**Hand-over after the visit to an outdoor-kitchen builder**

The customer builds masonry islands and wants a built-in gas barbecue grill with a hood and a motor-driven spit. Home owners will use it all year, uncovered, several evenings a week. We plan 2,000 a year. It is a premium product: finish and long life come before the last bit of cost.

**The island (already built this way)**
- Cut-out 775 mm wide and 527 mm deep, open at the front, with 260 mm clear below the counter top.
- The cabinet runs on 200 mm behind the cut-out. A house wall stands 100 mm behind the cut-out, above the counter, and nothing may touch it.
- The counter is free for 300 mm to each side.
- Natural gas, 1/2 NPT, at the right rear in the cabinet. 120 V outlets in the cabinet and at the left of the counter.

**What the owner needs**
- At least 0.28 m² of cooking surface, carrying a 30 kg pot.
- Two different heats at once, with a third area left cold.
- At least 36,000 BTU/h for grilling.
- Spit roasts up to 10 kg and 230 mm across, with the hood shut, and no fat dripping into flames.
- A place to keep cooked food warm.
- Every flame lights with the mains off.
- Light on the food and the controls after dark.
- The hood lifts with 60 N or less and stays open by itself.
- At least 4 litres of grease caught, emptied from the front. The catcher must not drop on anyone's feet when it is pulled.
- Parts that get greasy come out for washing without tools.

**Limits**
- Shut, no more than 380 mm above the counter, to keep the view.
- No more than 75 kg, as two people lower it in.

---

## What the island and the cook decide

The wall 100 mm behind the cut-out decides how the hood turns. The cut-out decides the body. The worst loads are 300 N on one grate, 100 N in the middle of the spit, and a hood that is let go. Heat, rain and grease reach nearly every piece, so sheet, rod and tube are stainless steel 304.

## Choices that shape the layout

| Question | Taken | Alternative | Why it loses |
|---|---|---|---|
| Hood | Pivots low in its sides, 204 mm ahead of the rim's back | Hinge at the rim's back edge | The hood stands 311 mm over the rim, so at 78° it swings back 311 × sin 78° = 304 mm, into the wall |
| Grilling heat | One U-shaped burner in each of three zones | One straight tube per zone | Flame lines lie 240 mm apart; the U's legs lie 110 and 130 mm apart |
| Roasting heat | Radiant burner behind the spit | Main burners below | Fat falls straight into their flames |
| Power for lights | Transformer on the cabinet floor, 12 V into the grill | Transformer in the body | It brings 120 V among heat, grease and rain |

## Hanging in the hole

The firebox has four walls, and each carries its side of the rim. The rim's 18 mm lip stands on the counter, which leaves 236 mm of body below and 329 mm of hood above.

The body is 765 mm wide and 771.8 mm over its screw heads, so 1.6 mm is free at each side. From its front to the regulator's back it measures 525.5 mm, which leaves 1.5 mm. Four stepped hangers carry the side panels 20 mm away from the firebox ends.

Sheet is mostly 1.2 mm. Going to 1.5 mm would add a quarter to its mass.

## Fire in three zones

Each main jet is 1.9 mm. At 1.0 kPa it gives 2.84 mm² × 52 m/s × 0.8 × 37 MJ/m³ = 4.4 kW, or about 15,000 BTU/h before losses. With all four burners on I estimate 14,100 BTU/h each. The rear jet is 1.7 mm, for an estimated 10,850.

Each U is 25 mm tube with 128 ports of 2 mm. That is 402 mm², or 11 W/mm².

Each valve has its own piezo igniter, so lighting needs no mains. Channels carry flame between neighbouring burners, and vents in the briquette trays take a match. Thin separators stand between the zones. A burner lifts out once its hairpin cotter is pulled by hand.

The grates are 8 mm rod. A 30 kg pot covers at least ten of a grate's 14 rods. With 300 N in the middle of their 446 mm span, each sees 300 × 446 / 4 / 10 / 50.3 mm³ = 67 MPa. Hot 304 still bears about 100 MPa.

## Getting grease out of the flames

The firebox floor slopes 9° to the middle. There a lift-out crumb tray with 30° flanks leads fat through an open valley into the drip tray, so neither floor nor crumb tray has a level face that holds fat.

The drip tray holds 756 × 485 × 14.8 mm = 5.4 litres. Two stops catch it after 200 mm. There 287 of its 487 mm stay on the rails, so it lies level; after 350 mm it would tip 1.2° and keep only 3.6 litres. Lifting its front frees it.

## The spit

The spit runs 799 mm from the motor's socket to a notch in the right cheek. At 10 mm square, 100 N in the middle would bend it at 170 MPa across its corners, which hot 304 doesn't bear. So it is 12.7 mm square between the cheeks: 170 × (10 / 12.7)³ = 83 MPa, and it sags 2.5 mm. Both ends are milled to 10 mm square, to fit the bought motor at the left and to keep collar, notch and the hood's slot small at the right. So near the supports they bend at only about 20 MPa. It lies 133 mm above the grates. The warming rack must come out for any roast over about 85 mm across.

The motor and the spit's handle stand over the free counter. The furthest reaches 183 mm past the rim.

## A hood that stays up

I estimate 11.2 kg, centred 180 mm ahead of the pivot. The handle is 404 mm ahead, so lifting takes 11.2 × 9.81 × 180 / 404 = 49 N. The hood passes over centre at about 52° and lands on silicone buffers at 78°, where its top edge is about 70 mm behind the cut-out.

A 0.8 mm liner, 7.8 mm inside the skin, keeps the fire off the handle's seats. Phenolic spacers 13 mm long hold the handle off the skin, with 49 mm of room for fingers.

## Pieces, materials and processes at 2,000 a year

| Pieces | Material | Process | What it asks of the shape |
|---|---|---|---|
| Panels, firebox, hood, trays | 304 sheet, 0.8 to 2.5 mm | Laser, press brake, spot or TIG weld | Inner radius of one thickness on most bends, notches where bends meet |
| Louvred rear shell | 304 sheet | Turret punch, brake | Louvres clear of bends |
| Hangers, hooks, briquette trays | 304 sheet | Stamped | Many copies, round inner corners |
| Main burners | 304 tube | Mandrel bend, then drill in a jig | Radius of 2.2 diameters |
| Grates, rack | 304 rod | Saw or bend, resistance weld | Crossings that electrodes reach |
| Manifold | 304 pipe | Saw, mill, drill | Flat seats for the valves |
| Orifices | Brass | Turn, drill | Stock drill sizes |
| Knobs, their bezels, badge | Zinc, chromed | Die-cast | Draft, even walls |
| Handle caps, thermometer bezel | Aluminium A380, chromed | Die-cast | Draft; a slide for the bar's socket |
| Handle spacers, spit handle | Bakelite | Compression-moulded | Draft, threads in metal only |

Valves, regulator, hoses, ceramics, thermometer, spit motor, lamps, switches and transformer are bought. Clinch nuts are A286, which stays strong when hot.

## Order of assembly

1. Join the side panels, cross panel and rear rail. Weld the firebox, screw it to the hangers and hang the crumb tray.
2. Clamp the valves to the manifold and mount it. Fit the regulator and supply hose.
3. Build the rear hood with its burner and lamps, screw it to the rim and connect its hose. Test for leaks, then close the back cover.
4. Fit the wired control panel and the knobs.
5. Lay in burners, flame channels, separators, briquette trays, grates, rack and drip tray.
6. Fit the motor, then the spit and the hood. Plug in the transformer once the grill hangs in the island.

## Check against the brief

The changes that this text asks of valves, hood and spit motor are not yet in the model that follows. All three hold up its release.

| Target | Verdict |
|---|---|
| Cut-out 775 × 527 mm, 260 mm below | Met as drawn: 771.8 × 525.5 mm, 236 mm below. The tolerances of body and masonry must fit in the 3.2 and 1.5 mm left, and are still to be set |
| Cabinet 200 mm behind the cut-out | Met: the transformer's case ends about 165 mm behind |
| Wall at 100 mm | Not touched: about 70 mm. The rear louvres vent towards it, so its heating is to be tested before release. Can the buyer's wall burn? |
| Counter free for 300 mm | Met: 183 mm, and about 245 mm while the spit is drawn out |
| Gas and 120 V outlets | Met: 1/2 NPT on the regulator at the right rear; the transformer plugs in in the cabinet, the motor at the counter's left. The lengths of their cords are still to be set |
| 380 mm above the counter, shut | Met: 329 mm |
| 0.28 m² | Met: 3 × 237 × 458 mm = 0.33 m² |
| 30 kg pot | Rods met by calculation; firebox and rim to be tested |
| Two heats and a cold area | Met for the flames: three valves, three zones. How cool the unlit zone stays is to be tested |
| 36,000 BTU/h | To be tested: 42,300 estimated |
| Roast 230 mm, 10 kg | Size met with the rack out: 115 mm radius, 133 mm above the grates. 10 kg met by calculation for the spit, at 83 MPa; hot spit, motor and its bracket to be tested |
| No fat into flames | Met with the main burners off |
| Food kept warm | Met, except during a roast over about 85 mm across: rack above the grates. Does the buyer need a warm place then too? |
| Lights with the mains off | Igniters need none; lighting to be tested |
| Light after dark | Two lamps, four LEDs; brightness to be tested |
| Hood 60 N, stays open | To be tested: 49 N estimated |
| 4 litres | Met: 5.4, pushed in or at the stop |
| Catcher does not drop | Met: caught at 200 mm |
| Washing without tools | Met for trays, grates, rack and burners |
| 75 kg | To be weighed: 65 kg estimated |
| Uncovered all year, long life | Not shown: the 120 V spit motor has no rain protection specified and must get it; rust and wear to be tested |
| Cost | Not costed |

Weak spots, of which I accept only the last two:
- There is no flame supervision, so the cook must watch each burner light. Gas from a flame that blows out can gather and explode, so each valve must have a thermocouple that shuts it, at a higher price. Where each thermocouple stands in its flame, and how its lead runs to the valve while the burners still lift out, has to be worked out and tried.
- A hood that is let go may stress its sheet to about 260 MPa, above the 205 MPa at which 304 may yield. It should be guided down. As it can also crush a hand, a torsion spring at each pivot must slow it; its force has to be worked out so that the sheet stays below 205 MPa and the hood still shuts. The turned-in rear edges of the hood's sides leave only 5 mm beside the pivot bosses, so they must move back to make room for it.
- The rear lip lands only 2 to 3 mm behind the cut-out's edge, so the side lips carry the weight.
- The 12 V plug stands 20 mm behind the rim, so it goes in after the grill is lowered.

design.py (build123d, millimetres) builds the pieces and their assembly, and ends with product, the parts list, where each made piece names the folder of its shop programs. Its other words: bodies: what moves as one, the first standing still; joins: how the copies of a body hold; joints: a tree, each at 0 in the pose drawn; holds_by: the pair that keeps a setting, or hand, or load; stops: copies that meet at the end of a range; cables: drawn only; order: each copy with the way it comes from, and how far; show: about six seconds of the product at work; carries: the load of its use; yearly: how many are made in a year; spec: the ratings, loads, sizes and flows of such a product. Part 1 of 3:

FILE: design.py
"""Built-in gas barbecue grill, 32-inch size: three U burners, an infrared rear burner and a spit."""
from math import cos, radians, sin, tan

from build123d import *

# x = 0 is the middle, y = 0 the rim's front. The large sheets keep the product's y and z.

T, THIN, PLATE = 1.2, 0.8, 2.5  # stainless sheet
ZONE, RELIEF = 2 * T, 3  # what a square bend takes of each leg; the notch where two bends meet
CLEAR, NUT_HOLE, RIVET_HOLE, WASHER = 4.5, 5.4, 3.2, 0.5  # holes for M4 screws, clinch nuts and 3 mm rivets; a spring washer pressed flat
SIDES = (1, -1)

# Frame, for a cut-out of 775 x 527
HALF, RIM_D, RIM_Z, LIP, HEIGHT = 405, 546, 254, 18, 565
MID = RIM_D / 2
BODY_X, BODY_FRONT, BODY_BACK = 382.5, 16, 537
INSIDE_X = BODY_X - T
HANGER_YS, HANGER_Z, RIVET_PITCH, HANGER_DROP, SPARE_Z = (139, 407), 223, 30, 24, 65
MOUNT_Y, MOUNT_Z, MOUNT_PITCH = 494, 71, 58  # rivets of the regulator's bracket
CROSS_Y, CROSS_ZS, RUN_X, RUN_Z = 34, (98, 215), 371, 168  # cross panel; where the hoses run
HOOK_XS, HOOK_YS, HOOK_ZS, SHELL_HOOK_XS = (300, 60, -300), (130, 273, 430), (190, 48, 280), (-200, 0, 200)  # hooks for wires and hose
REAR_HOSE_D, REAR_HOSE_X = 8, INSIDE_X - 6
RAIL_SCREWS = [(s * 370, z) for s in SIDES for z in (12, 28)]
TRAY_W, TRAY_FRONT, TRAY_BACK, TRAY_H, TRAY_Z = 758, 18, 505, 16, 6
PULL_Y, PULL_ZS = -5, (9, 25)
RAIL_L, RAIL_TAB, TRAY_LIFT, TRAY_OUT, STOP_X, STOP_W = 482, 12, 2.8, 200, 351, 20  # the tray's lift-over stop
JACK = Plane((-330, BODY_BACK - T, 20), (1, 0, 0), (0, 1, 0))  # the 12 V socket in the rear rail
JACK_D, JACK_IN, JACK_OUT = 12, 20, 30

BOX_X, BAND, LEDGE_Z, SHELF_Z, ZONE_W = 360, 42, 238, 180, 240
WALL = [(233, 68), (86, 92), (74, SHELF_Z), (58, SHELF_Z), (58, LEDGE_Z), (BAND, LEDGE_Z), (BAND, RIM_Z), (0, RIM_Z), (0, RIM_Z - LIP)]
MITRE = [(HALF - ZONE, ZONE), (BOX_X + ZONE, BAND - ZONE), (BOX_X, BAND - ZONE)]
BURNER_XS, GAP_XS = (-ZONE_W, 0, ZONE_W), (-ZONE_W / 2, ZONE_W / 2)
CRUMB_Z, CRUMB_HALF, CRUMB_LUG_XS, CRUMB_SLOT, CRUMB_GAP = 46, BOX_X - 2, (-348, -120, 120, 348), 12, 6
ROD_D, ROD_L, ROD_PITCH, RODS, BAR_L, BAR_YS = 8, 458, 17, 14, 237, (50, MID, RIM_D - 50)
BRIQ_TRAY, BRIQ_W, BRIQ_BELT, BRIQ_GAP, BRIQ_VENT = (232, 424, 7), 50, 12, 13, 15
BRIQ_GRID = (77, 64, 3, 6)
BRIQ_SCREWS = (BRIQ_GRID[0], 4 * BRIQ_GRID[1], 2, 2)

# Burners
GAS_Z, THROAT_Y, TUBE_D, TUBE_WALL, MIXER_D = 116, 54, 25, 1, 19
U_R, U_FRONT, U_BACK, TAIL_HOLE = 55, 71, 343, 366  # from the throat
TAIL_W = 60
MIXER_L, AIR_D, AIR_AT, SHUTTER = U_BACK - 5 - T, 14, 14, (25.4, 3, 24)
PORT_D, PORT_PITCH, PORTS = 2, 9, 66
MIXER_HOLE = MIXER_D + 0.25
BURNER_RAIL_Z = GAS_Z - TUBE_D / 2 - T
PEG_D, PEG_L, PEG_HOLE = 5, 10, 7  # ISO 2341 B clevis pin

# Gas train
KNOB_XS, REAR_KNOB_X = (-ZONE_W, 0, ZONE_W / 2, ZONE_W), ZONE_W / 2
PIPE_Y, PIPE_Z, PIPE_D, PIPE_WALL, PIPE_HALF = 10, 88, 21.3, 2.8, 275  # 1/2 inch pipe, schedule 40
SEAT_H, SEAT_L, SEAT_HOLE, CLAMP_PITCH, CLAMP_T, CLAMP_DROP = 9, 20, 5.5, 34, 12, 18
PIPE_BRACKET_XS, PIPE_SCREWS = (-160, 160), [(14, 22), (14, 40)]
PILOT_AT, NOZZLE_L, OUTLET_Y, OUTLET_Z = (-30, 16), 38, 12, 22
JET, REAR_JET, JET_AF, JET_L, JET_THREAD, JET_BORE, JET_DEPTH = 1.9, 1.7, 8, 14, 9, 3.5, 19  # 14,900 and 11,500 BTU/h of natural gas at 1.0 kPa
JET_NOSE = [(1.6, JET_L), (5, 7.5)]  # a cone that leads the burner on
FLARE_38, FLARE_14, INLET_L = 15.875, 11.11, 10  # SAE J512 flares: 5/8-18 and 7/16-20 threads
FLARES = {FLARE_38: (15.7, 10.1, 13.5, 7.9, 7.1), FLARE_14: (12.7, 8.7, 8.7, 4.9, 4)}  # length, thread's length, pilot, nose, bore
REG_X, REG_Y, REG_Z, REG_L, BULKHEAD_L = 335, 468, 55, 60, 13
REG_OUT = REG_Y + PLATE + 11  # the taper thread stops 3 short of the adapter's hexagon

# Rear hood
SPIT_Y, SPIT_Z, SPIT_W = 263, 387, 10
CHEEK_X, CHEEK_FRONT, SHELL_Y, SHELL_KNEE, SHELL_TOP = 388, 205, 526, 402, 508
SHELL = [(SHELL_Y, RIM_Z), (SHELL_Y, SHELL_KNEE), (SHELL_Y + SHELL_KNEE - SHELL_TOP, SHELL_TOP), (404, SHELL_TOP)]
FOOT_X, FOOT_YS = 396, (SPIT_Y - 40, SPIT_Y + 40, 405, 515)  # the first two take the motor's bracket, on either side
BUFFER, BUFFER_H, BUFFER_FLOOR = (13, 22), 10, 2  # the open hood's buffers, under the last two screws
LOUVRE, LOUVRE_GRID, LOUVRE_AT = (56, 14, 4), (88, 40, 8, 2), 75
COVER_X, COVER_Y, COVER_TOP, COVER_SCREWS = 371, 545, 384, [(s * 380, z) for s in SIDES for z in (275, 350)]
IR_Y, IR_Z, IR_HALF = 460, 352, 46  # burner housing and all that is in it
HOUSING_SCREWS = [(s * 250, IR_Z + z) for s in SIDES for z in (-55.5, 37.5)]
TILE, CHAMBER, TILE_LEDGE, GASKET_T, GASKET_GAP = (416, 44, 12), (220, 30, 56), 9, 3, 2
END_PADS = 2  # more layers of gasket at each end of the tile: they keep it sealed as the hot chamber grows
CHAMBER_SCREWS = [(x, s * 37) for x in (-205, 0, 205) for s in SIDES]
IR_TUBE_D, IR_TUBE_L, IR_TUBE_X, IR_TUBE_Y = 32, 190, 60, 493
ELBOW_X, ELBOW_NECK, ELBOW_NOSE, RISER_Y = 297, 12, 25, 533.5
HATCH, HATCH_X, HATCH_Z = (88, 72, 5), 278, 339  # lets in the rear burner's air, and two spanners
LAMP_X, LAMP_BODY, LAMP_SCREW, ELECTRODE_X, ELECTRODE_SCREW = 335, (44, 40, 32), 28, -245, 14
SPARK_X, SPARK_GAP, COLLECTOR_H = -184, 4, 26
ELECTRODE_HOLE = 24  # in the shell, wide so that no spark jumps there from the electrode's pin
WIRE_HOLE, WIRE_X, WIRE_Y = 10, -292, 534
CERAMIC_L, PIN_L = SHELL_Y - IR_Y + 4, 4  # the lamps' and the electrode's ceramics end behind the shell, so no lead enters the hot housing
RACK_Y, RACK_Z, RACK_D, RACK_L, RACK_PITCH, RACK_RODS, RIB_XS = 374, 422, 5, 768, 16, 10, (-340, 0, 340)
RIB_FRONT, RIB_BACK, RIB_H, RIB_R = -77, 86, 33, 8

# Hood
HOOD_X, HOOD_FOOT, HOOD_KNEE, HOOD_LIP, SLOPE, OPEN = 402.5, 257, 336, 537, 58, 78
PIVOT_Y, PIVOT_Z, BOSS_D, BOSS_L, BOSS_SPIGOT, PIVOT_L = 342, 310, 25, 13, 10, 20
HEEL_Z, WAIST_Z, SLOT_W, SIDE_FLANGE = 268, 445, 18, 12
# From waist to lip the rear edge lies flat on the buffer when the hood is open.
WAIST_Y, HOOD_BACK = (PIVOT_Y + (PIVOT_Z - RIM_Z - T - BUFFER_H + (z - PIVOT_Z) * cos(radians(OPEN))) / sin(radians(OPEN)) for z in (WAIST_Z, HOOD_LIP))
HOOD = [(HOOD_BACK, HOOD_LIP), (HOOD_BACK, HEIGHT), ((HEIGHT - HOOD_KNEE) / tan(radians(SLOPE)), HEIGHT), (0, HOOD_KNEE), (0, HOOD_FOOT), (24, HOOD_FOOT)]
HOOD_RADII = [T, 10, 4, T]
GAUGE = Plane(Pos(Z=HOOD_KNEE) * Rot(X=SLOPE) * Pos(0, 125))
GAUGE_OVAL, GAUGE_SEAT, BUMPER_X, BUMPER_Y = (52, 36), 7, 380, 14
CAP_X, CAP_Z, CAP_W, CAP_H, CAP_L, CAP_SCREW, SPACER_L = 360, 295, 27, 48, 66, 14.5, 13
CAP_HOLES = [(s * CAP_X, CAP_Z + v * CAP_SCREW) for s in SIDES for v in SIDES]
GRIP_D, GRIP_AT, SOCKET_FLOOR = 25.4, 49, 9.5  # 1 inch tube
GRIP_L = 2 * (CAP_X + SOCKET_FLOOR - 0.1)
CAP_DRILL, CAP_TAP, CAP_BOSS = 25, 22, 28.5  # depths of the M5 holes, and of the set screw's boss

# Control panel
PANEL_Y, PANEL_ZS, GROOVE_ZS, GROOVE_D, GROOVE_W = -21, (235, 27), (192, 56), 12, 13
PANEL = [(BODY_FRONT, PANEL_ZS[0]), (PANEL_Y, PANEL_ZS[0]),
         *[p for z in GROOVE_ZS for p in ((PANEL_Y, z + GROOVE_W), (PANEL_Y + GROOVE_D, z), (PANEL_Y, z - GROOVE_W))],
         (PANEL_Y, PANEL_ZS[1]), (BODY_FRONT, PANEL_ZS[1])]
PANEL_RADII = [5, 3, 2, 3, 3, 2, 3, 5]
PANEL_SCREWS = [(28, 225), (28, 37)]
LED_SEAT = Plane((0, PANEL_Y + GROOVE_D / 2, GROOVE_ZS[0] + GROOVE_W / 2), (1, 0, 0), (0, -GROOVE_W, -GROOVE_D))
KNOB_Y, KNOB_R, KNOB_H, STEM_D, STEM_FLAT, STEM_IN = -29, 33, 28, 8, 2.5, 30
BEZEL_R, BEZEL_FLOOR, BEZEL_SCREW = 40, 2, 22
BADGE_X, BADGE, BADGE_STUD, SWITCH_XS, SWITCH_Z = -ZONE_W / 2, (100, 50), 35, (326, 356), 132

# Rotisserie
SPIT_TIP, SPIT_POINT, SPIT_END, SHANK_L, SHANK_THREAD = -439, 12, 451, 29, 25
SPIT_THICK, SPIT_STEP = 12.7, 365  # between the cheeks; both ends are milled to SPIT_W, for the motor and the collar
HUB_D, HUB_L, HUB_PILOT, HUB_SQUARE, FORK_D, FORK_X = 26, 16, 10.5, 10.2, 30, 150
COLLAR_ZS, COLLAR_SCREW, GROOVE_DIA = (-20, -1.5, 1.5, 5), -13, 19  # about the cheek's middle
PRONG_D, PRONG_ROOT, PRONG_OUT, PRONG_L, PRONG_R = 5, 10, 35, 100, 8
HANDLE_X, HANDLE_L, HANDLE_RS, STUD_OUT = 436, 120, (13.5, 17), 32
INSERT_L, INSERT_THREAD, STUD_L = 22, 18, 130
MOTOR_X, TONGUE_W, TONGUE_TOP = -411, 60, 28
MOTOR_CORD = [(MOTOR_X - 60, SPIT_Y - 18, SPIT_Z - 40), (-520, 245, 340), (-586, 250, 378), (-626, 255, 326), (-651, 262, 338), (-632, 270, 375), (-666, 277, 385), (-675, 280, 402)]
CORD_D, PLUG_GRIP, PLUG_WAY = 7, 12, (-0.3, 0.15, 1)

# The transformer lies on the cabinet's floor, away from the fire; its cords are drawn short
UNIT_X, UNIT_Y, UNIT, UNIT_GRIP = -220, 680, (90, 56, 46), 10
UNIT_ENDS = [(UNIT_X + s * (UNIT[0] / 2 + UNIT_GRIP), UNIT_Y, UNIT[2] / 2) for s in SIDES]
MAINS_CORD = [UNIT_ENDS[0], (-145, UNIT_Y, 21), (-115, 665, 11.5), (-90, 660, 11.5), (-70, 660, 11.5)]
LOW_LEAD = [JACK.offset(JACK_OUT).origin, JACK.offset(JACK_OUT + 25).origin, (-335, 640, 8), (-320, 675, 14), (-295, UNIT_Y, 23), UNIT_ENDS[1]]

UP, DOWN, FRONT, BACK, RIGHT, LEFT = (0, 0, 1), (0, 0, -1), (0, -1, 0), (0, 1, 0), (1, 0, 0), (-1, 0, 0)
CUT, KEEP = Mode.SUBTRACT, Mode.INTERSECT
BASE = (Align.CENTER, Align.CENTER, Align.MIN)


def at_x(x):
    return Plane.YZ.offset(x)


def at_y(y):
    return Plane.XZ.offset(-y)


def at_z(z):
    return Plane.XY.offset(z)


def aim(point, way, across=None):
    """A place whose z axis points that way."""
    return Plane(origin=point, x_dir=across, z_dir=way).location


def inset(path, t):
    """The path moved to its left."""
    ways = [(Vector(b) - Vector(a)).normalized() for a, b in zip(path, path[1:])]
    left = [Vector(-w.Y, w.X) for w in (ways[0], *ways, ways[-1])]
    return [Vector(p) + (a + b) * (t / (1 + a.dot(b))) for p, a, b in zip(path, left, left[1:])]


def round_off(path, radii, t, back):
    """Rounds the sketch's corners along one face of a bent sheet; radii are the inner ones."""
    for a, b, c, r in zip(path, path[1:], path[2:], radii):
        turns_left = (Vector(b) - Vector(a)).cross(Vector(c) - Vector(b)).Z > 0
        fillet(vertices().sort_by_distance(b)[0], r + t * (turns_left != back))


def fold(at, start, end, path, t=T, radii=None):
    """A bent sheet between two planes. The path is one face; the metal lies to its left."""
    back, radii = inset(path, t), radii or [t] * len(path)
    with BuildSketch(at(start)) as section:
        Polygon(*path, *back[::-1], align=None)
        round_off(path, radii, t, False)
        round_off(back, radii, t, True)
    extrude(section.sketch, end - start, dir=at(1).origin)


def prism(at, start, end, corners, mode=Mode.ADD):
    with BuildSketch(at(start)) as outline:
        Polygon(*corners, align=None)
    extrude(outline.sketch, end - start, dir=at(1).origin, mode=mode)


def block(xs, ys, zs, mode=Mode.ADD):
    with Locations([(sum(xs) / 2, sum(ys) / 2, sum(zs) / 2)]):
        Box(*(abs(b - a) for a, b in (xs, ys, zs)), mode=mode)


def barrel(at, start, end, d, centres=((0, 0),), mode=Mode.ADD):
    with Locations(at((start + end) / 2)), Locations(*centres):
        Cylinder(d / 2, abs(end - start), mode=mode)


def pierce(plane, d, centres):
    """Holes through the sheet that lies at the plane."""
    with Locations(plane), Locations(*centres):
        Cylinder(d / 2, 6, mode=CUT)


def spin(*profile, mode=Mode.ADD):
    """A profile of (radius, z) revolved about z."""
    with BuildSketch(Plane.XZ) as section:
        Polygon(*profile, align=None)
    revolve(section.sketch, Axis.Z, mode=mode)


def hexagon(af, start, end):
    with BuildSketch(at_z(start)) as outline:
        RegularPolygon(af / 2, 6, major_radius=False)
    extrude(outline.sketch, end - start)


def drilled(place, d, depth):
    """A blind hole with the drill's point, along the place's z axis."""
    with Locations(place):
        Cylinder(d / 2, depth, align=BASE, mode=CUT)
    with Locations(place * Pos(Z=depth)):
        Cone(d / 2, 0, d / 2 / tan(radians(59)), align=BASE, mode=CUT)


def wire_form(d, corners, radius, wall=None):
    """Rod or tube bent along a path."""
    with BuildLine() as path:
        FilletPolyline(*corners, radius=radius)
    with BuildSketch(Plane(corners[0], z_dir=Vector(corners[1]) - Vector(corners[0]))) as section:
        Circle(d / 2)
        if wall:
            Circle(d / 2 - wall, mode=CUT)
    sweep(section.sketch, path.line)


def pan(length, width, height):
    """A tray with four sides, standing on z = 0. TIG welds close its corners and their reliefs; they are drawn open"""
    x, y, gap = length / 2, width / 2, T + 0.2
    fold(at_x, RELIEF - x, x - RELIEF, [(-y, height), (-y, 0), (y, 0), (y, height)])
    fold(at_y, RELIEF - y, y - RELIEF, [(-x, height), (-x, 0), (x, 0), (x, height)])
    for s in SIDES:
        block((gap - x, x - gap), (s * (y - T), s * y), (RELIEF, height))
        block((s * (x - T), s * x), (gap - y, y - gap), (RELIEF, height))


def both_ways(half, about=0):
    """An outline from its half, mirrored in its first coordinate."""
    return [*half, *[(2 * about - u, v) for u, v in reversed(half)]]


def make_tube(d, length, bore=0):
    with BuildPart() as part:
        barrel(at_z, 0, length, d)
        if bore:
            Hole(bore / 2)
    return part.part


# ---- Frame

def make_side_panel(side):
    with BuildPart() as part:
        fold(at_y, BODY_FRONT, BODY_BACK - RELIEF, [(-20, 0), (0, 0), (0, RIM_Z - T)])
        fold(at_z, RELIEF, RIM_Z - T, [(0, BODY_FRONT), (0, BODY_BACK), (-20, BODY_BACK)])
        pairs = [*[(y, HANGER_Z) for y in HANGER_YS], (HANGER_YS[1], SPARE_Z)]
        pierce(at_x(0), RIVET_HOLE, [(y + s * RIVET_PITCH / 2, z) for y, z in pairs for s in SIDES])
        pierce(at_x(0), RIVET_HOLE, [(MOUNT_Y, MOUNT_Z + s * MOUNT_PITCH / 2) for s in SIDES])
        pierce(at_x(0), NUT_HOLE, PANEL_SCREWS)
        pierce(at_y(BODY_BACK), CLEAR, [(x - BODY_X, z) for x, z in RAIL_SCREWS if x > 0])
    return part.part if side > 0 else part.part.mirror(Plane.YZ)


def make_cross_panel():  # heat shield behind the valves; its flanges take the push on the knobs
    low, high = CROSS_ZS
    with BuildPart() as part:
        fold(at_z, low + RELIEF, high - RELIEF, [(-INSIDE_X, 20), (-INSIDE_X, 0), (INSIDE_X, 0), (INSIDE_X, 20)])
        fold(at_x, RELIEF - INSIDE_X, INSIDE_X - RELIEF, [(-18, high - T), (0, high - T), (0, low), (30, low)])
        for x in BURNER_XS:
            block((x - 42, x + 16), (-1, 5), (GAS_Z - 9, GAS_Z + 30), CUT)
        block((RUN_X - 19, BODY_X), (-1, 21), (RUN_Z - 18, RUN_Z + 18), CUT)
        pierce(at_y(0), NUT_HOLE, [(x + u, PIPE_Z + v) for x in PIPE_BRACKET_XS for u, v in PIPE_SCREWS])
    return part.part


def make_rear_rail():  # its front lip stops the drip tray
    y = BODY_BACK - T
    with BuildPart() as part:
        fold(at_x, -TRAY_W / 2, TRAY_W / 2, [(TRAY_BACK, 20), (TRAY_BACK, T), (y, T), (y, 36)])
        pierce(JACK, JACK_D + 0.2, [(0, 0)])
        pierce(at_y(y), NUT_HOLE, RAIL_SCREWS)
    return part.part


def make_tray_rail():  # a tab at its mouth meets the tray's stop; one at each end, so that it fits either side
    top, end = TRAY_H + TRAY_LIFT + T, RAIL_L / 2
    with BuildPart() as part:
        fold(at_y, -end, end, [(-16, -T), (0, -T), (0, top), (-16, top)])
        for s in SIDES:
            block((STOP_X - STOP_W / 2 - INSIDE_X, -16), (s * (end - RAIL_TAB), s * end), (-T, 0))
            block((-16, 0), (s * (end - 60), s * end), (top - RELIEF, top), CUT)  # room to lift the tray's front
    return part.part


def make_hanger():
    x = BOX_X + 2 * T - INSIDE_X
    with BuildPart() as part:
        fold(at_y, -25, 25, [(x, -HANGER_DROP - 10), (x, -12), (0, -12), (0, 10)])
        pierce(at_x(0), RIVET_HOLE, [(s * RIVET_PITCH / 2, 0) for s in SIDES])
        pierce(at_x(x), NUT_HOLE, [(0, -HANGER_DROP)])
    return part.part


def make_drip_tray():
    with BuildPart() as part:
        pan(TRAY_W, TRAY_BACK - TRAY_FRONT, TRAY_H)
    return part.part


def make_tray_front():  # a pull that is open below, for the fingers
    low, high = PULL_ZS
    with BuildPart() as part:
        fold(at_x, -TRAY_W / 2, TRAY_W / 2, [(TRAY_FRONT, low), (TRAY_FRONT, high), (PULL_Y, high), (PULL_Y, low)])
    return part.part


def make_tray_stop():  # under the tray; it clears the rail's tab when the tray's front is lifted
    with BuildPart() as part:
        with BuildSketch():
            RectangleRounded(STOP_W, STOP_W, 2)
        extrude(amount=PLATE)
    return part.part


def make_wire_hook():
    with BuildPart() as part:
        fold(at_y, -10, 10, [(0, -14), (0, 0), (-12, 0), (-12, 12)])
    return part.part

# ---- Firebox: four walls, each with its side of the rim

def make_firebox_wall(front):
    with BuildPart() as part:
        fold(at_x, -HALF, HALF, WALL)
        prism(at_z, 0, RIM_Z + 1, both_ways([(HALF - ZONE, -1), *MITRE, (BOX_X, MID)]), KEEP)
        for x in GAP_XS:  # slots for the separators
            block((x - 0.8, x + 0.8), (68, 80), (SHELF_Z - 12, SHELF_Z + 1), CUT)
        if front:  # for the burners' throats and the pilot tubes
            (y0, z0), (y1, z1) = WALL[1:3]
            slope = Plane((0, y0 + (y1 - y0) * (GAS_Z - z0) / (z1 - z0), GAS_Z), (1, 0, 0), (0, z0 - z1, y1 - y0))
            pierce(slope, 30, [(x, 0.5) for x in BURNER_XS])
            pierce(slope, 12, [(x + PILOT_AT[0], PILOT_AT[1]) for x in BURNER_XS])
        else:  # for the rear burner's hose and air, and for the wires
            with BuildSketch(at_z(RIM_Z)):
                with Locations((0, 14)), GridLocations(110, 0, 5, 1):
                    RectangleRounded(80, 8, 3)
                with Locations((-ELBOW_X, 13)):  # the hose's nut passes behind the shell
                    RectangleRounded(26, 16, 3)
            extrude(amount=-T, mode=CUT)
            pierce(at_z(RIM_Z), WIRE_HOLE, [(-WIRE_X, RIM_D - WIRE_Y)])
    return part.part

def make_firebox_end(side):
    half = [(x, y - MID) for x, y in [(HALF + 1, ZONE), *MITRE, (BOX_X - 1, BAND - ZONE)]]
    taper = [(BAND - ZONE, RIM_Z - 20), (54, 176), (83, 88), (MID - 60, 66), (MID - 60, 0)]
    with BuildPart() as part:
        fold(at_y, -MID, MID, [(HALF, RIM_Z - LIP), (HALF, RIM_Z), (BOX_X, RIM_Z), (BOX_X, CRUMB_Z - 2)])
        prism(at_z, 0, RIM_Z + 1, [*half, *[(x, -y) for x, y in reversed(half)]], KEEP)
        for s in SIDES:  # the basin's taper
            prism(at_x, BOX_X - 1, BOX_X + 3, [(s * (y - MID), z) for y, z in [*taper, (BAND - ZONE, 0)]], CUT)
        pierce(at_z(RIM_Z), NUT_HOLE, [(FOOT_X, y - MID) for y in FOOT_YS])
        pierce(at_x(BOX_X), CLEAR, [(y - MID, HANGER_Z - HANGER_DROP) for y in HANGER_YS])
    return part.part if side > 0 else part.part.mirror(Plane.YZ)


def make_burner_rail():
    with BuildPart() as part:
        fold(at_x, -BOX_X, BOX_X, [(10, -10), (10, 0), (-22, 0), (-22, -10)])
        pierce(at_z(0), PEG_D + 0.2, [(x, 0) for x in BURNER_XS])
    return part.part


def make_crumb_tray():  # hangs by its lugs in the floor's slot and lifts out; it shades the drip tray, and fat runs through its open valley
    edge, floor = (Vector(MID - y, z) for y, z in WALL[:2])
    up = (floor - edge).normalized()
    valley, knee, lug = Vector(0, CRUMB_Z), edge - up * 2, edge + up * 14
    flank = [valley + (knee - valley) * (y / knee.X) for y in (CRUMB_SLOT / 2, edge.X - CRUMB_GAP)]
    front = lambda path: [(-p.X, p.Y) for p in reversed(path)]
    with BuildPart() as part:
        for x in CRUMB_LUG_XS:
            fold(at_x, x - 10, x + 10, [*front([knee, lug]), valley, knee, lug])
        for path in (flank, front(flank)):
            fold(at_x, -CRUMB_HALF, CRUMB_HALF, path)
    return part.part


# ---- Main burners and what lies over them

def burner_line():
    y = U_BACK - U_R
    with BuildLine() as line:
        Line((U_R, U_FRONT), (U_R, y))
        CenterArc((0, y), U_R, 0, 180)
        Line((-U_R, y), (-U_R, U_FRONT))
    return line.wire()


def burner_ports():
    """Two rows, 45 degrees to each side of the top: the mouth of each port, and the way in."""
    line, ports = burner_line(), []
    for k in range(PORTS):
        u = 0.5 + (k - (PORTS - 1) / 2) * PORT_PITCH / line.length
        for s in SIDES:
            out = (Vector(0, 0, 1) + (line % u).cross(Vector(0, 0, s))).normalized()
            mouth = line @ u + out * TUBE_D / 2
            if abs(mouth.X) > MIXER_D * 0.7 or mouth.Y > U_BACK:
                ports.append((mouth, -out))
    return ports


def make_burner_tube():
    with BuildPart() as part:
        with BuildSketch(at_y(U_FRONT)), Locations((U_R, 0)):
            Circle(TUBE_D / 2)
            Circle(TUBE_D / 2 - TUBE_WALL, mode=CUT)
        sweep(path=burner_line())
        barrel(at_y, U_BACK - TUBE_D, U_BACK, MIXER_HOLE, mode=CUT)
        with Locations(*[aim(*port) for port in burner_ports()]):
            Cylinder(PORT_D / 2, 4, mode=CUT)
    return part.part


def make_mixing_tube():
    with BuildPart() as part:
        add(make_tube(MIXER_D, MIXER_L, MIXER_D - 2 * TUBE_WALL))
        barrel(at_x, -MIXER_D, MIXER_D, AIR_D, [(0, AIR_AT - T)], CUT)
    return part.part


def make_air_shutter():  # set with the burner lifted out, and locked by its set screw
    d, wall, length = SHUTTER
    with BuildPart() as part:
        barrel(at_z, -length / 2, length / 2, d)
        Hole(d / 2 - wall)
        barrel(at_x, -d, d, AIR_D, mode=CUT)
        barrel(at_y, -d, 0, 3, mode=CUT)
    return part.part


def make_throat_cap():  # its hole takes the orifice
    return make_tube(MIXER_D, T, JET_AF + 1.5)


def make_tube_cap():
    return make_tube(TUBE_D, T)


def make_burner_tail():  # drops over its peg on the rail; its width keeps the burner level
    with BuildPart() as part:
        with BuildSketch():
            with Locations((0, -11)):
                RectangleRounded(TAIL_W, 38, 3)
            Circle(PEG_D / 2 + 0.5, mode=CUT)
        extrude(amount=T)
    return part.part


def make_burner_peg():
    with BuildPart() as part:
        spin((0, -2), (4, -2), (4, 0), (PEG_D / 2, 0), (PEG_D / 2, PEG_L - 1), (PEG_D / 2 - 1, PEG_L), (0, PEG_L))
        barrel(at_x, -PEG_D, PEG_D, 1.2, [(0, PEG_HOLE)], CUT)
    return part.part


def make_cotter():  # a hairpin, pulled by hand
    with BuildPart() as part:
        wire_form(1, [(10, 0), (-16, 0), (-16, 7), (-10, 7), (-5, 1.6), (0, 3.1), (5, 1.6), (10, 5)], 2)
    return part.part


def make_crossover():  # carries the flame from one burner to the next
    x = ZONE_W / 2 - U_R
    with BuildPart() as part:
        fold(at_x, -x - 20, x + 20, [(11, 6), (11, 22), (-11, 22), (-11, 6)])
        barrel(at_y, -12, 12, TUBE_D, [(-x, 0), (x, 0)], CUT)
    return part.part


def make_separator():
    half = [(211, 46), (211, 0), (203, 0), (203, -8), (193, -8), (170, -56), (15, -56), (15, -38)]
    with BuildPart() as part:
        prism(at_x, -T / 2, T / 2, both_ways(half))
        fillet(part.edges().filter_by(Axis.X).group_by(Axis.Z)[-1], 5)
    return part.part


def make_briquette_tray():  # two of them, screwed together over spacers, hold the briquettes; the vents lie over the ports, and take a match
    (w, length, h), (across, along, columns, rows) = BRIQ_TRAY, BRIQ_GRID
    with BuildPart() as part:
        fold(at_y, -length / 2, length / 2, [(-w / 2, h), (-w / 2, 0), (w / 2, 0), (w / 2, h)], THIN)
        with BuildSketch():
            with GridLocations(*BRIQ_GRID):
                RectangleRounded(BRIQ_W + 2, BRIQ_W + 2, 3)
            with GridLocations(across, along, columns - 1, rows):
                RectangleRounded(BRIQ_VENT, BRIQ_W + 2, 3)
            with GridLocations(*BRIQ_SCREWS):
                Circle(CLEAR / 2)
        extrude(amount=THIN, mode=CUT)
    return part.part


def make_briquette():
    with BuildPart() as part:
        for w, low, high in ((BRIQ_W + 8, 0, BRIQ_BELT), (BRIQ_W, -2.5, BRIQ_BELT + 2.5)):
            with BuildSketch(at_z(low)):
                RegularPolygon(w / 2, 8, major_radius=False, rotation=22.5)
            extrude(amount=high - low)
    return part.part


def make_grate_rod():
    return make_tube(ROD_D, ROD_L)


def make_grate_bar():
    return make_tube(ROD_D, BAR_L)


def make_rack_rod():
    return make_tube(RACK_D, RACK_L)


def make_rack_rib():
    with BuildPart() as part:
        wire_form(RACK_D, [(0, RIB_FRONT, 0), (0, RIB_BACK, 0), (0, RIB_BACK, RIB_H)], RIB_R)
    return part.part


def make_rack_bracket():
    half = RACK_RODS * RACK_PITCH / 2 + 2
    with BuildPart() as part:
        fold(at_y, -half, half, [(0, -32), (0, -14), (-14, -14), (-14, 2)])
        with BuildSketch(at_x(-12)), Locations((0, RACK_D / 2)), GridLocations(RACK_PITCH, 0, RACK_RODS, 1):  # a cradle for each rod
            SlotOverall(2 * RACK_D, RACK_D + 1, rotation=90)
        extrude(amount=-5, mode=CUT)
    return part.part


# ---- Gas train

def flare_line(d):
    """A male SAE flare from the end of its thread to its nose; its shoulder lies at z = 0."""
    length, threaded, pilot, nose, _ = FLARES[d]
    return [(d / 2, threaded - (d - pilot) / 2), (pilot / 2, threaded), (pilot / 2, length - (pilot - nose) / 2), (nose / 2, length)]


def flare(d, mode=Mode.ADD):
    with BuildPart() as part:
        spin((0, 0), (d / 2, 0), *flare_line(d), (0, FLARES[d][0]))
    add(part.part, mode=mode)


def make_manifold():
    with BuildPart() as part:
        barrel(at_x, -PIPE_HALF, PIPE_HALF, PIPE_D)
        barrel(at_x, -PIPE_HALF, PIPE_HALF, PIPE_D - 2 * PIPE_WALL, mode=CUT)
        with Locations(*[(x, 0, SEAT_H) for x in KNOB_XS]):  # flat seats for the valves' O-rings
            Box(SEAT_L, PIPE_D, PIPE_D, align=BASE, mode=CUT)
            Hole(SEAT_HOLE / 2, SEAT_H)
    return part.part


INLET = [(7.7, -6), (7.7, 0), (10.5, 0), (10.5, INLET_L), (6.9, INLET_L), (6.9, INLET_L + 3), (FLARE_38 / 2, INLET_L + 3),
         *[(r, INLET_L + z) for r, z in flare_line(FLARE_38)]]
INLET_BORE = FLARES[FLARE_38][-1]


def make_manifold_inlet():  # 3/8 SAE flare
    with BuildPart() as part:
        spin((INLET_BORE / 2, INLET[0][1]), *INLET, (INLET_BORE / 2, INLET[-1][1]))
    return part.part


def make_manifold_bracket():
    y = CROSS_Y - PIPE_Y
    with BuildPart() as part:
        fold(at_z, -17, 48, [(24, y), (0, y), (0, -17)])
        pierce(at_x(0), PIPE_D + 0.5, [(0, 0.25)])
        pierce(at_y(y), CLEAR + 1, PIPE_SCREWS)  # with play, to centre the knobs in their bezels
    return part.part


def make_valve_clamp(holes=True):  # a saddle under the pipe; its legs stop 1 short of the valve's foot
    r, top = PIPE_D / 2, SEAT_H - 1
    with BuildPart() as part:
        with BuildSketch(at_x(-CLAMP_T / 2)):
            with Locations((0, (top - CLAMP_DROP) / 2)):
                RectangleRounded(CLAMP_PITCH + CLAMP_T, top + CLAMP_DROP, 2)
            Circle(r, mode=CUT)
            Polygon(*both_ways([(r, 0), (r + 1, top)]), align=None, mode=CUT)
        extrude(amount=CLAMP_T)
        if holes:
            barrel(at_z, -CLAMP_DROP, top, CLEAR, [(0, s * CLAMP_PITCH / 2) for s in SIDES], CUT)
    return part.part


VALVE_FOOT = PIPE_Z + SEAT_H - GAS_Z


def make_valve_body(main):
    with BuildPart() as part:
        barrel(at_y, -18, 20, 20)
        block((-8, 8), (-22, 22), (VALVE_FOOT, VALVE_FOOT + 8))
        block((-6, 6), (-8, 8), (VALVE_FOOT, 0))
        barrel(at_z, VALVE_FOOT - 2, VALVE_FOOT, SEAT_HOLE - 0.2)
        block((-36, -8), (-8, 18), (2, 22))  # piezo igniter
        if main:
            barrel(at_y, 20, NOZZLE_L, 12)
            barrel(at_y, 18, 120, 6, [PILOT_AT])  # pilot tube and electrode
            barrel(at_y, NOZZLE_L - JET_THREAD - 2, NOZZLE_L, 6, mode=CUT)
            barrel(at_y, 0, NOZZLE_L, 4, mode=CUT)
        else:
            barrel(at_z, 0, OUTLET_Z, 13, [(0, OUTLET_Y)])  # the hose's nut turns above the igniter
            with Locations((0, OUTLET_Y, OUTLET_Z)):
                flare(FLARE_14)
            barrel(at_z, 22, 28, 3, [(PILOT_AT[0], 0)])  # terminal for the igniter lead
            barrel(at_z, 0, 2 * OUTLET_Z, 4, [(0, OUTLET_Y)], CUT)
            barrel(at_y, 0, OUTLET_Y + 4, 5, mode=CUT)
        barrel(at_y, -18, 8.05, 12.06, mode=CUT)
        block((-7.2, 7.2), (-15.05, -10.95), (-1, 7.2), CUT)  # the stem's lug stops at off and at low
        barrel(at_z, VALVE_FOOT - 2, 0, 3.5, mode=CUT)
        spin((2.9, VALVE_FOOT), (4.8, VALVE_FOOT), (4.8, VALVE_FOOT + 1.15), (2.9, VALVE_FOOT + 1.15), mode=CUT)
        barrel(at_z, VALVE_FOOT, VALVE_FOOT + 8, 4, [(0, s * CLAMP_PITCH / 2) for s in SIDES], CUT)
    return part.part


def make_valve_stem():  # the push that frees it from off lies inside the valve
    tip = KNOB_Y - STEM_IN - PIPE_Y
    with BuildPart() as part:
        barrel(at_y, -18, 8, 12)
        barrel(at_y, tip, -18, STEM_D)
        block((-5, 5), (tip, tip + 22), (-5, -STEM_FLAT), CUT)
        block((0, 7), (-15, -11), (-1, 1))
        barrel(at_y, -2, 8, 4, mode=CUT)
        barrel(at_x, -7, 0, 3.5, mode=CUT)  # high, at 90 degrees, where the igniter trips; gas flows from 56 degrees on
        block((-7, 0), (-0.3, 0.3), (0, 7), CUT)  # a metering slit keeps the flame alight from high to low, at 180
    return part.part


def make_orifice(jet):
    with BuildPart() as part:
        hexagon(JET_AF, 0, JET_L)
        spin((0, 0), (0, JET_L), *JET_NOSE, (JET_NOSE[-1][0], 0), mode=KEEP)
        spin((0, -JET_THREAD), (2.5, -JET_THREAD), (3, 0.5 - JET_THREAD), (3, -1.5), (2.5, -1.5), (2.5, 0), (0, 0))  # M6 x 0.75
        Hole(jet / 2)
        drilled(Pos(Z=-JET_THREAD), JET_BORE, JET_DEPTH)
    return part.part


def make_regulator_bracket():  # its long leg shields the regulator from the firebox
    x, y = REG_X - INSIDE_X, REG_Y - MOUNT_Y
    with BuildPart() as part:
        fold(at_z, -39, 39, [(x - 36, y), (0, y), (0, 10)], PLATE)
        block((x - 36, 0), (y, y + 3 * PLATE), (24, 39), CUT)
        pierce(at_x(0), RIVET_HOLE, [(0, s * MOUNT_PITCH / 2) for s in SIDES])
        pierce(at_y(y), 16.2, [(x, REG_Z - MOUNT_Z)])
    return part.part


def make_regulator():  # 1/2 NPT at both ends; a second spanner holds its hexagon
    with BuildPart() as part:
        hexagon(28, 0, REG_L)
        barrel(at_y, -34, -12, 52, [(0, 28)])
        barrel(at_y, -48, -34, 20, [(0, 28)])
        Hole(4)
        barrel(at_z, 0, 15, PIPE_D, mode=CUT)
        barrel(at_z, REG_L - 15, REG_L, PIPE_D, mode=CUT)
    return part.part


def make_adapter():  # 1/2 NPT to 3/8 SAE flare; its shank passes the bracket and takes a lock nut
    with BuildPart() as part:
        barrel(at_z, -24, -8, PIPE_D)
        hexagon(24, -8, 0)
        barrel(at_z, 0, BULKHEAD_L, FLARE_38)
        with Locations((0, 0, BULKHEAD_L)):
            flare(FLARE_38)
        Hole(INLET_BORE / 2)
    return part.part


def make_elbow():  # 1/4 SAE flare to an M10 x 1 nose that takes the orifice; the flare points down, so both spanners come in by the hatch
    with BuildPart() as part:
        block((-ELBOW_NECK, 7), (-7, 7), (-7, 7))
        barrel(at_x, -ELBOW_NOSE, -ELBOW_NECK, 10)
        with Locations(aim((0, 0, -7), DOWN)):
            flare(FLARE_14)
        barrel(at_x, -ELBOW_NOSE, JET_THREAD + 2 - ELBOW_NOSE, 6, mode=CUT)
        barrel(at_x, -ELBOW_NOSE, 3, 4.5, mode=CUT)
        barrel(at_z, -30, 0, 4, mode=CUT)
    return part.part


def make_elbow_bracket():
    with BuildPart() as part:
        fold(at_z, -14, 14, [(0, IR_TUBE_Y - IR_Y + 14), (0, 0), (20, 0)])
        pierce(at_x(0), 10.2, [(IR_TUBE_Y - IR_Y, 0)])
    return part.part


# Each flex tube runs from the shoulder of one flare to the shoulder of the other.
SUPPLY_RUN = [(REG_X, REG_Y + PLATE - BULKHEAD_L, REG_Z), (REG_X, 420, REG_Z), (RUN_X, 380, REG_Z), (RUN_X, 120, REG_Z), (RUN_X, 60, PIPE_Z),
              (RUN_X, PIPE_Y, PIPE_Z), (PIPE_HALF + INLET_L, PIPE_Y, PIPE_Z)]
REAR_RUN = [(REAR_KNOB_X, PIPE_Y + OUTLET_Y, GAS_Z + OUTLET_Z), (REAR_KNOB_X, PIPE_Y + OUTLET_Y, RUN_Z), (REAR_HOSE_X, PIPE_Y + OUTLET_Y, RUN_Z),
            (REAR_HOSE_X, 518, RUN_Z), (335, 518, RUN_Z), (ELBOW_X, RISER_Y, 215), (ELBOW_X, RISER_Y, IR_Z - 37), (ELBOW_X, IR_TUBE_Y, IR_Z - 37),
            (ELBOW_X, IR_TUBE_Y, IR_Z - 7)]


def run_ends(run):
    return [aim(a, Vector(b) - Vector(a)) for a, b in (run[:2], run[:-3:-1])]


def make_flex_tube(run, d, thread, radius):  # drawn without its corrugations
    ends, (length, *_, bore) = run_ends(run), FLARES[thread]
    first, last = ((end * Pos(Z=length + 4)).position for end in ends)
    with BuildPart() as nut:
        hexagon(thread + 3.2, 3, length + 4)
        flare(thread, CUT)
        Hole(bore / 2)
    with BuildPart() as part:
        wire_form(d, [first, *run[1:-1], last], radius, 0.6)
        with Locations(*ends):
            add(nut.part)
    return part.part


# ---- Rear hood

def make_cheek(side):
    with BuildPart() as part:
        fold(at_y, CHEEK_FRONT, SHELL_Y, [(15.5, RIM_Z + T), (0, RIM_Z + T), (0, SHELL_TOP + 1)])
        prism(at_x, -5, 20, [(CHEEK_FRONT, 0), (SHELL_Y, 0), *SHELL[1:3], (CHEEK_FRONT + 30, SHELL_TOP), (CHEEK_FRONT, SHELL_TOP - 30)], KEEP)
        with BuildSketch(at_x(1)):  # the spit goes in from the front and drops into its notch
            with Locations((SPIT_Y - 24, SPIT_Z + 21)):
                RectangleRounded(80, 30, 3)
            with Locations((SPIT_Y, SPIT_Z + 10)):
                SlotCenterToCenter(20, GROOVE_DIA + 0.2, rotation=90)
        extrude(amount=-3, mode=CUT)
        fillet(part.edges().filter_by(Axis.X).filter_by_position(Axis.Z, SPIT_Z, SHELL_TOP).group_by(Axis.Y)[0], 4)
        pierce(at_x(0), BOSS_SPIGOT + 0.2, [(PIVOT_Y, PIVOT_Z)])
        pierce(at_z(RIM_Z), CLEAR, [(FOOT_X - CHEEK_X, y) for y in FOOT_YS])
    return part.part if side > 0 else part.part.mirror(Plane.YZ)


def make_pivot_boss():  # tapped M6; welded round its rim, which spreads the hood's load into the cheek
    with BuildPart() as part:
        barrel(at_z, 0, BOSS_L, BOSS_D)
        barrel(at_z, -T, 0, BOSS_SPIGOT)
        Hole(3)
    return part.part


SHELL_HOLES = [(CLEAR, HOUSING_SCREWS), (NUT_HOLE, COVER_SCREWS), (WIRE_HOLE, [(s * LAMP_X, IR_Z) for s in SIDES]), (ELECTRODE_HOLE, [(ELECTRODE_X, IR_Z)])]
LOUVRE_FACE = Plane((0, SHELL_Y, SHELL_KNEE), (-1, 0, 0), (0, 1, 1)) * Pos(0, LOUVRE_AT)


def make_rear_shell(louvres=True):
    length, w, h = LOUVRE
    with BuildPart() as hood:  # one louvre, open toward the bottom
        Wedge(length, h, w, h, w - 0.001, length - h, w, rotation=(90, 0, 0), align=(Align.CENTER, Align.MIN, Align.CENTER))
    with BuildPart() as part:
        fold(at_x, T - CHEEK_X, CHEEK_X - T, SHELL)
        for d, centres in SHELL_HOLES:
            pierce(at_y(SHELL_Y), d, centres)
        with BuildSketch(at_y(SHELL_Y)), Locations((HATCH_X, HATCH_Z)):
            RectangleRounded(*HATCH)
        extrude(amount=T, mode=CUT)
        if louvres:
            with Locations(LOUVRE_FACE), GridLocations(*LOUVRE_GRID):
                add(hood.part)
                add(hood.part.moved(Pos(Z=-T)), mode=CUT)
    return part.part

def make_back_cover():  # hides the rear burner's hose and the wires, and leads air up to them
    with BuildPart() as part:
        fold(at_z, RIM_Z, COVER_TOP - 2, both_ways([(CHEEK_X - 1, SHELL_Y + T), (COVER_X, SHELL_Y + T), (COVER_X, COVER_Y)]))
        fold(at_x, RELIEF - COVER_X, COVER_X - RELIEF, [(COVER_Y, RIM_Z), (COVER_Y, COVER_TOP), (COVER_Y - 17, COVER_TOP + 17)])
        pierce(at_y(SHELL_Y), CLEAR, COVER_SCREWS)
    return part.part

def make_burner_housing():
    y = SHELL_Y - T - IR_Y
    with BuildPart() as part:
        fold(at_x, 3 - CHEEK_X, CHEEK_X - 3, [(y, -IR_HALF - 18), (y, -IR_HALF), (0, -IR_HALF), (0, IR_HALF), (y - T, IR_HALF), (y - T, IR_HALF - 15.5)])
        with BuildSketch(at_y(0)):
            RectangleRounded(TILE[0] + 2, TILE[1] + 2, 1)
            with Locations((LAMP_X, 0), (-LAMP_X, 0)):
                RectangleRounded(LAMP_BODY[0] + 1, LAMP_BODY[1] + 1, 1)
        extrude(amount=T, mode=CUT)
        pierce(at_y(0), CLEAR, CHAMBER_SCREWS)
        pierce(at_y(0), 8.5, [(ELECTRODE_X, 0)])
        pierce(at_y(0), NUT_HOLE, [(ELECTRODE_X, ELECTRODE_SCREW), *[(s * LAMP_X, v * LAMP_SCREW) for s in SIDES for v in SIDES]])
        pierce(at_y(y), NUT_HOLE, [(x, z - IR_Z) for x, z in HOUSING_SCREWS])
    return part.part


def make_burner_chamber():  # a ledge in each long side backs the tile
    x, z, depth = CHAMBER
    ledge, waist, gap = TILE[2] + GASKET_GAP + T, z - TILE_LEDGE, T + 0.2
    half = [(T, 2 - IR_HALF), (T, -z), (ledge, -z), (ledge, -waist), (depth, -waist)]
    with BuildPart() as part:
        fold(at_x, -x, x, [*half, *[(y, -v) for y, v in reversed(half)]])
        for s in SIDES:  # TIG welds close the corners; they are drawn open
            block((s * (x - RELIEF), s * x), (depth - RELIEF, depth), (-z, z), CUT)
            with BuildSketch(at_x(s * x)):
                end = [(0, gap - z), (ledge - gap - T, gap - z), (ledge - gap, gap + T - z), (ledge - gap, gap - waist), (depth - RELIEF, gap - waist)]
                Polygon(*end, *[(y, -v) for y, v in reversed(end)], align=None)
            extrude(amount=-s * T)
        fold(at_z, RELIEF - waist, waist - RELIEF, [(x, 0), (x, depth), (-x, depth), (-x, 0)])
        pierce(at_y(0), NUT_HOLE, CHAMBER_SCREWS)
        pierce(at_x(x), IR_TUBE_D + 0.4, [(IR_TUBE_Y - IR_Y, 0)])
    return part.part


def make_rear_mixing_tube():
    return make_tube(IR_TUBE_D, IR_TUBE_L, IR_TUBE_D - 2 * TUBE_WALL)


def tile_block(grow, back, mode=Mode.ADD, pads=0):
    """The room inside one layer of gasket: larger at its edges by so much, and shorter by the pads at each end."""
    x, z = (size - T - GASKET_GAP + grow for size in CHAMBER[:2])
    block((pads - x, x - pads), (0, back), (-z, z), mode)


def make_tile_gasket():  # wrapped round the tile's edge and squeezed by a third
    with BuildPart() as part:
        tile_block(GASKET_T, TILE[2] + GASKET_T)
        tile_block(0, TILE[2], CUT, END_PADS * GASKET_T)
        tile_block(-6, TILE[2] + GASKET_T, CUT, END_PADS * GASKET_T)
    return part.part


def make_tile():  # drawn with a few of its thousands of ports
    with BuildPart() as part:
        tile_block(0, TILE[2], pads=END_PADS * GASKET_GAP)
        with BuildSketch(at_y(0)):
            RectangleRounded(*TILE[:2], 1)
        extrude(amount=T)
        with Locations(at_y(0)), GridLocations(16, 14, 25, 3):
            Hole(1, TILE[2])
    return part.part


def make_electrode():  # only its tip comes near the cover, over the tile's ports
    x = SPARK_X - ELECTRODE_X
    with BuildPart() as part:
        block((-7, 7), (-T, 0), (-7, ELECTRODE_SCREW + 6))
        barrel(at_y, -8, CERAMIC_L, 8)
        barrel(at_y, CERAMIC_L, CERAMIC_L + PIN_L, 3)
        wire_form(2, [(0, -8, 0), (0, -13, 0), (x, -13, 0), (x, SPARK_GAP - COLLECTOR_H, 0)], 3)
        pierce(at_y(0), CLEAR, [(0, ELECTRODE_SCREW)])
    return part.part


def make_electrode_cover():  # gathers the gas of the tile's first ports round the spark, and is open toward the rest
    h, end = COLLECTOR_H, 53
    with BuildPart() as part:
        fold(at_x, RELIEF - end, end, [(0, -44), (0, -26), (-h, -26), (-h, 26), (0, 26), (0, 44)])
        fold(at_z, -23, 23, [(-end, -2), (-end, -h - T), (0, -h - T)])
        pierce(at_y(0), CLEAR, [(0, z) for x, z in CHAMBER_SCREWS[:2]])
    return part.part


def make_lamp():
    w, h, depth = LAMP_BODY
    with BuildPart() as part:
        block((-28, 28), (-T, 0), (-35, 35))
        block((-w / 2, w / 2), (-6, depth), (-h / 2, h / 2))
        barrel(at_y, depth, CERAMIC_L, 9)
        barrel(at_y, CERAMIC_L, CERAMIC_L + PIN_L, 2, [(-2, 0), (2, 0)])
        pierce(at_y(0), CLEAR, [(0, s * LAMP_SCREW) for s in SIDES])
    return part.part


# ---- Hood

def make_hood_skin():
    with BuildPart() as part:
        fold(at_x, -HOOD_X, HOOD_X, HOOD, radii=HOOD_RADII)
        pierce(GAUGE, 10.5, [(0, 0)])
        pierce(at_y(0), 5.5, CAP_HOLES)
        pierce(at_z(HOOD_FOOT), 6, [(s * BUMPER_X, BUMPER_Y) for s in SIDES])
    return part.part


def make_hood_side(side):
    inner = inset(HOOD, T)
    edge = [Vector(345, HEEL_Z), Vector(WAIST_Y, WAIST_Z), Vector(inner[0].X, HOOD_LIP - T * tan(radians(OPEN)))]
    heel, *rear = inset(edge, RELIEF)
    with BuildPart() as part:
        with BuildSketch(at_x(-T / 2)):
            Polygon(*inner[1:-1], (195, HOOD_FOOT + T), (240, HEEL_Z), (heel.X, HEEL_Z), *rear, edge[-1], align=None)
            round_off(inner, HOOD_RADII, T, True)
            spit = Vector(SPIT_Y - PIVOT_Y, SPIT_Z - PIVOT_Z)
            with BuildLine(mode=Mode.PRIVATE) as path:  # the spit's way as the hood opens
                CenterArc((PIVOT_Y, PIVOT_Z), spit.length, spit.get_angle(Vector(1, 0)), OPEN)
            SlotArc(path.edge(), SLOT_W, mode=CUT)
            fillet(vertices().sort_by_distance((240, HEEL_Z, 0))[:2], 3)
            with Locations((PIVOT_Y, PIVOT_Z)):
                Circle(4.1, mode=CUT)
        extrude(amount=T)
        for a, b in zip(edge, edge[1:]):  # the rear edge is turned in: it stiffens the pivot's lobe, and lands on the buffer
            with BuildPart(mode=Mode.PRIVATE) as flange:
                fold(at_z, 2, (b - a).length - 2, [(T / 2, -2 * RELIEF), (T / 2, 0), (T / 2 - SIDE_FLANGE, 0)])
            add(aim((0, a.X, a.Y), (0, b.X - a.X, b.Y - a.Y), RIGHT) * flange.part)
    return part.part if side > 0 else part.part.mirror(Plane.YZ)


def make_hood_liner():  # the second skin; it runs down behind the handle, with holes for the screwdriver
    back, *knees, foot = inset(HOOD[1:5], 9)
    with BuildPart() as part:
        fold(at_x, T - HOOD_X, HOOD_X - T, [back - Vector(10, 0), *knees, foot + Vector(0, 8)], THIN, [4, 4])
        pierce(GAUGE.offset(-9), 32, [(0, 0)])
        pierce(at_y(9), 12, CAP_HOLES)
    return part.part


def make_handle_cap(tapped=True):  # z runs from the spacer to the nose; the bar enters from -x
    with BuildPart() as hollow:
        with BuildSketch():
            Rectangle(CAP_W - 6, CAP_H)
            with Locations((0, CAP_SCREW + 6), (0, -CAP_SCREW - 6)):
                SlotCenterToCenter(12, 13.4, rotation=90, mode=CUT)
        extrude(amount=38, taper=1.2)
        prism(at_x, -CAP_W, CAP_W, both_ways([(CAP_H / 2 - 3, 0), (12, CAP_L)]), KEEP)
        barrel(at_x, -CAP_W, CAP_W, GRIP_D + 7, [(0, GRIP_AT)], CUT)
        fillet(hollow.edges().filter_by(lambda edge: edge.center().Z > 1), 0.8)
        with Locations((0, 0, CAP_BOSS)):
            Cone(4, 4.5, 10, align=BASE, mode=CUT)
        with Locations((0, CAP_SCREW), (0, -CAP_SCREW)):  # cored for the screws
            Cone(3.1, 2.7, 12, align=BASE)
            Cone(2.3, 1.6, 34, align=BASE)
    with BuildPart() as part:
        with BuildSketch(at_x(-CAP_W / 2)) as side:
            Polygon(*both_ways([(CAP_H / 2, 0), (15, CAP_L)]), align=None)
            fillet(side.vertices().group_by(Axis.Y)[-1], 16)
        extrude(amount=CAP_W)
        prism(at_y, -CAP_H, CAP_H, both_ways([(CAP_W / 2, 0), (CAP_W / 2 - 70 * tan(radians(1)), 70)]), KEEP)
        add(hollow.part, mode=CUT)
        with Locations(aim((SOCKET_FLOOR, 0, GRIP_AT), (-1, 0, 0))):
            Cone(GRIP_D / 2 + 0.05, GRIP_D / 2 + 0.55, 24, align=BASE, mode=CUT)
        for s in SIDES if tapped else ():  # M5
            barrel(at_z, 0, CAP_TAP, 5, [(0, s * CAP_SCREW)], CUT)
            drilled(Pos(0, s * CAP_SCREW), 4.2, CAP_DRILL)
        if tapped:  # M4, for the set screw that holds the bar
            barrel(at_z, CAP_BOSS, GRIP_AT, 4, mode=CUT)
    return part.part


def make_handle_bar():
    return make_tube(GRIP_D, GRIP_L, GRIP_D - 2 * T)


def make_handle_spacer():  # keeps the hood's heat from the handle
    with BuildPart() as part:
        with BuildSketch():
            RectangleRounded(CAP_W + 0.5, CAP_H + 0.5, 1)
        extrude(amount=SPACER_L, taper=1)
        with Locations((0, CAP_SCREW), (0, -CAP_SCREW)):
            Cone(2.8, 3.05, SPACER_L, align=BASE, mode=CUT)
    return part.part


def make_bumper():
    with BuildPart() as part:
        spin((0, RIM_Z - HOOD_FOOT), (5.5, RIM_Z - HOOD_FOOT), (6, 0), (3, 0), (3, T), (3.7, T), (2.2, T + 3.5), (0, T + 3.5))
    return part.part


def make_hood_buffer():
    with BuildPart() as part:
        with BuildSketch():
            RectangleRounded(*BUFFER, 2)
        extrude(amount=BUFFER_H)
        with Locations((0, 0, BUFFER_H)):
            CounterBoreHole(2.2, 4.3, BUFFER_H - BUFFER_FLOOR)
    return part.part


def oval(*rows, mode=Mode.ADD):
    """A loft through ellipses of (half width, half height, z)."""
    sections = []
    for a, b, z in rows:
        with BuildSketch(at_z(z)) as section:
            Ellipse(a, b)
        sections.append(section.sketch)
    loft(sections, ruled=True, mode=mode)
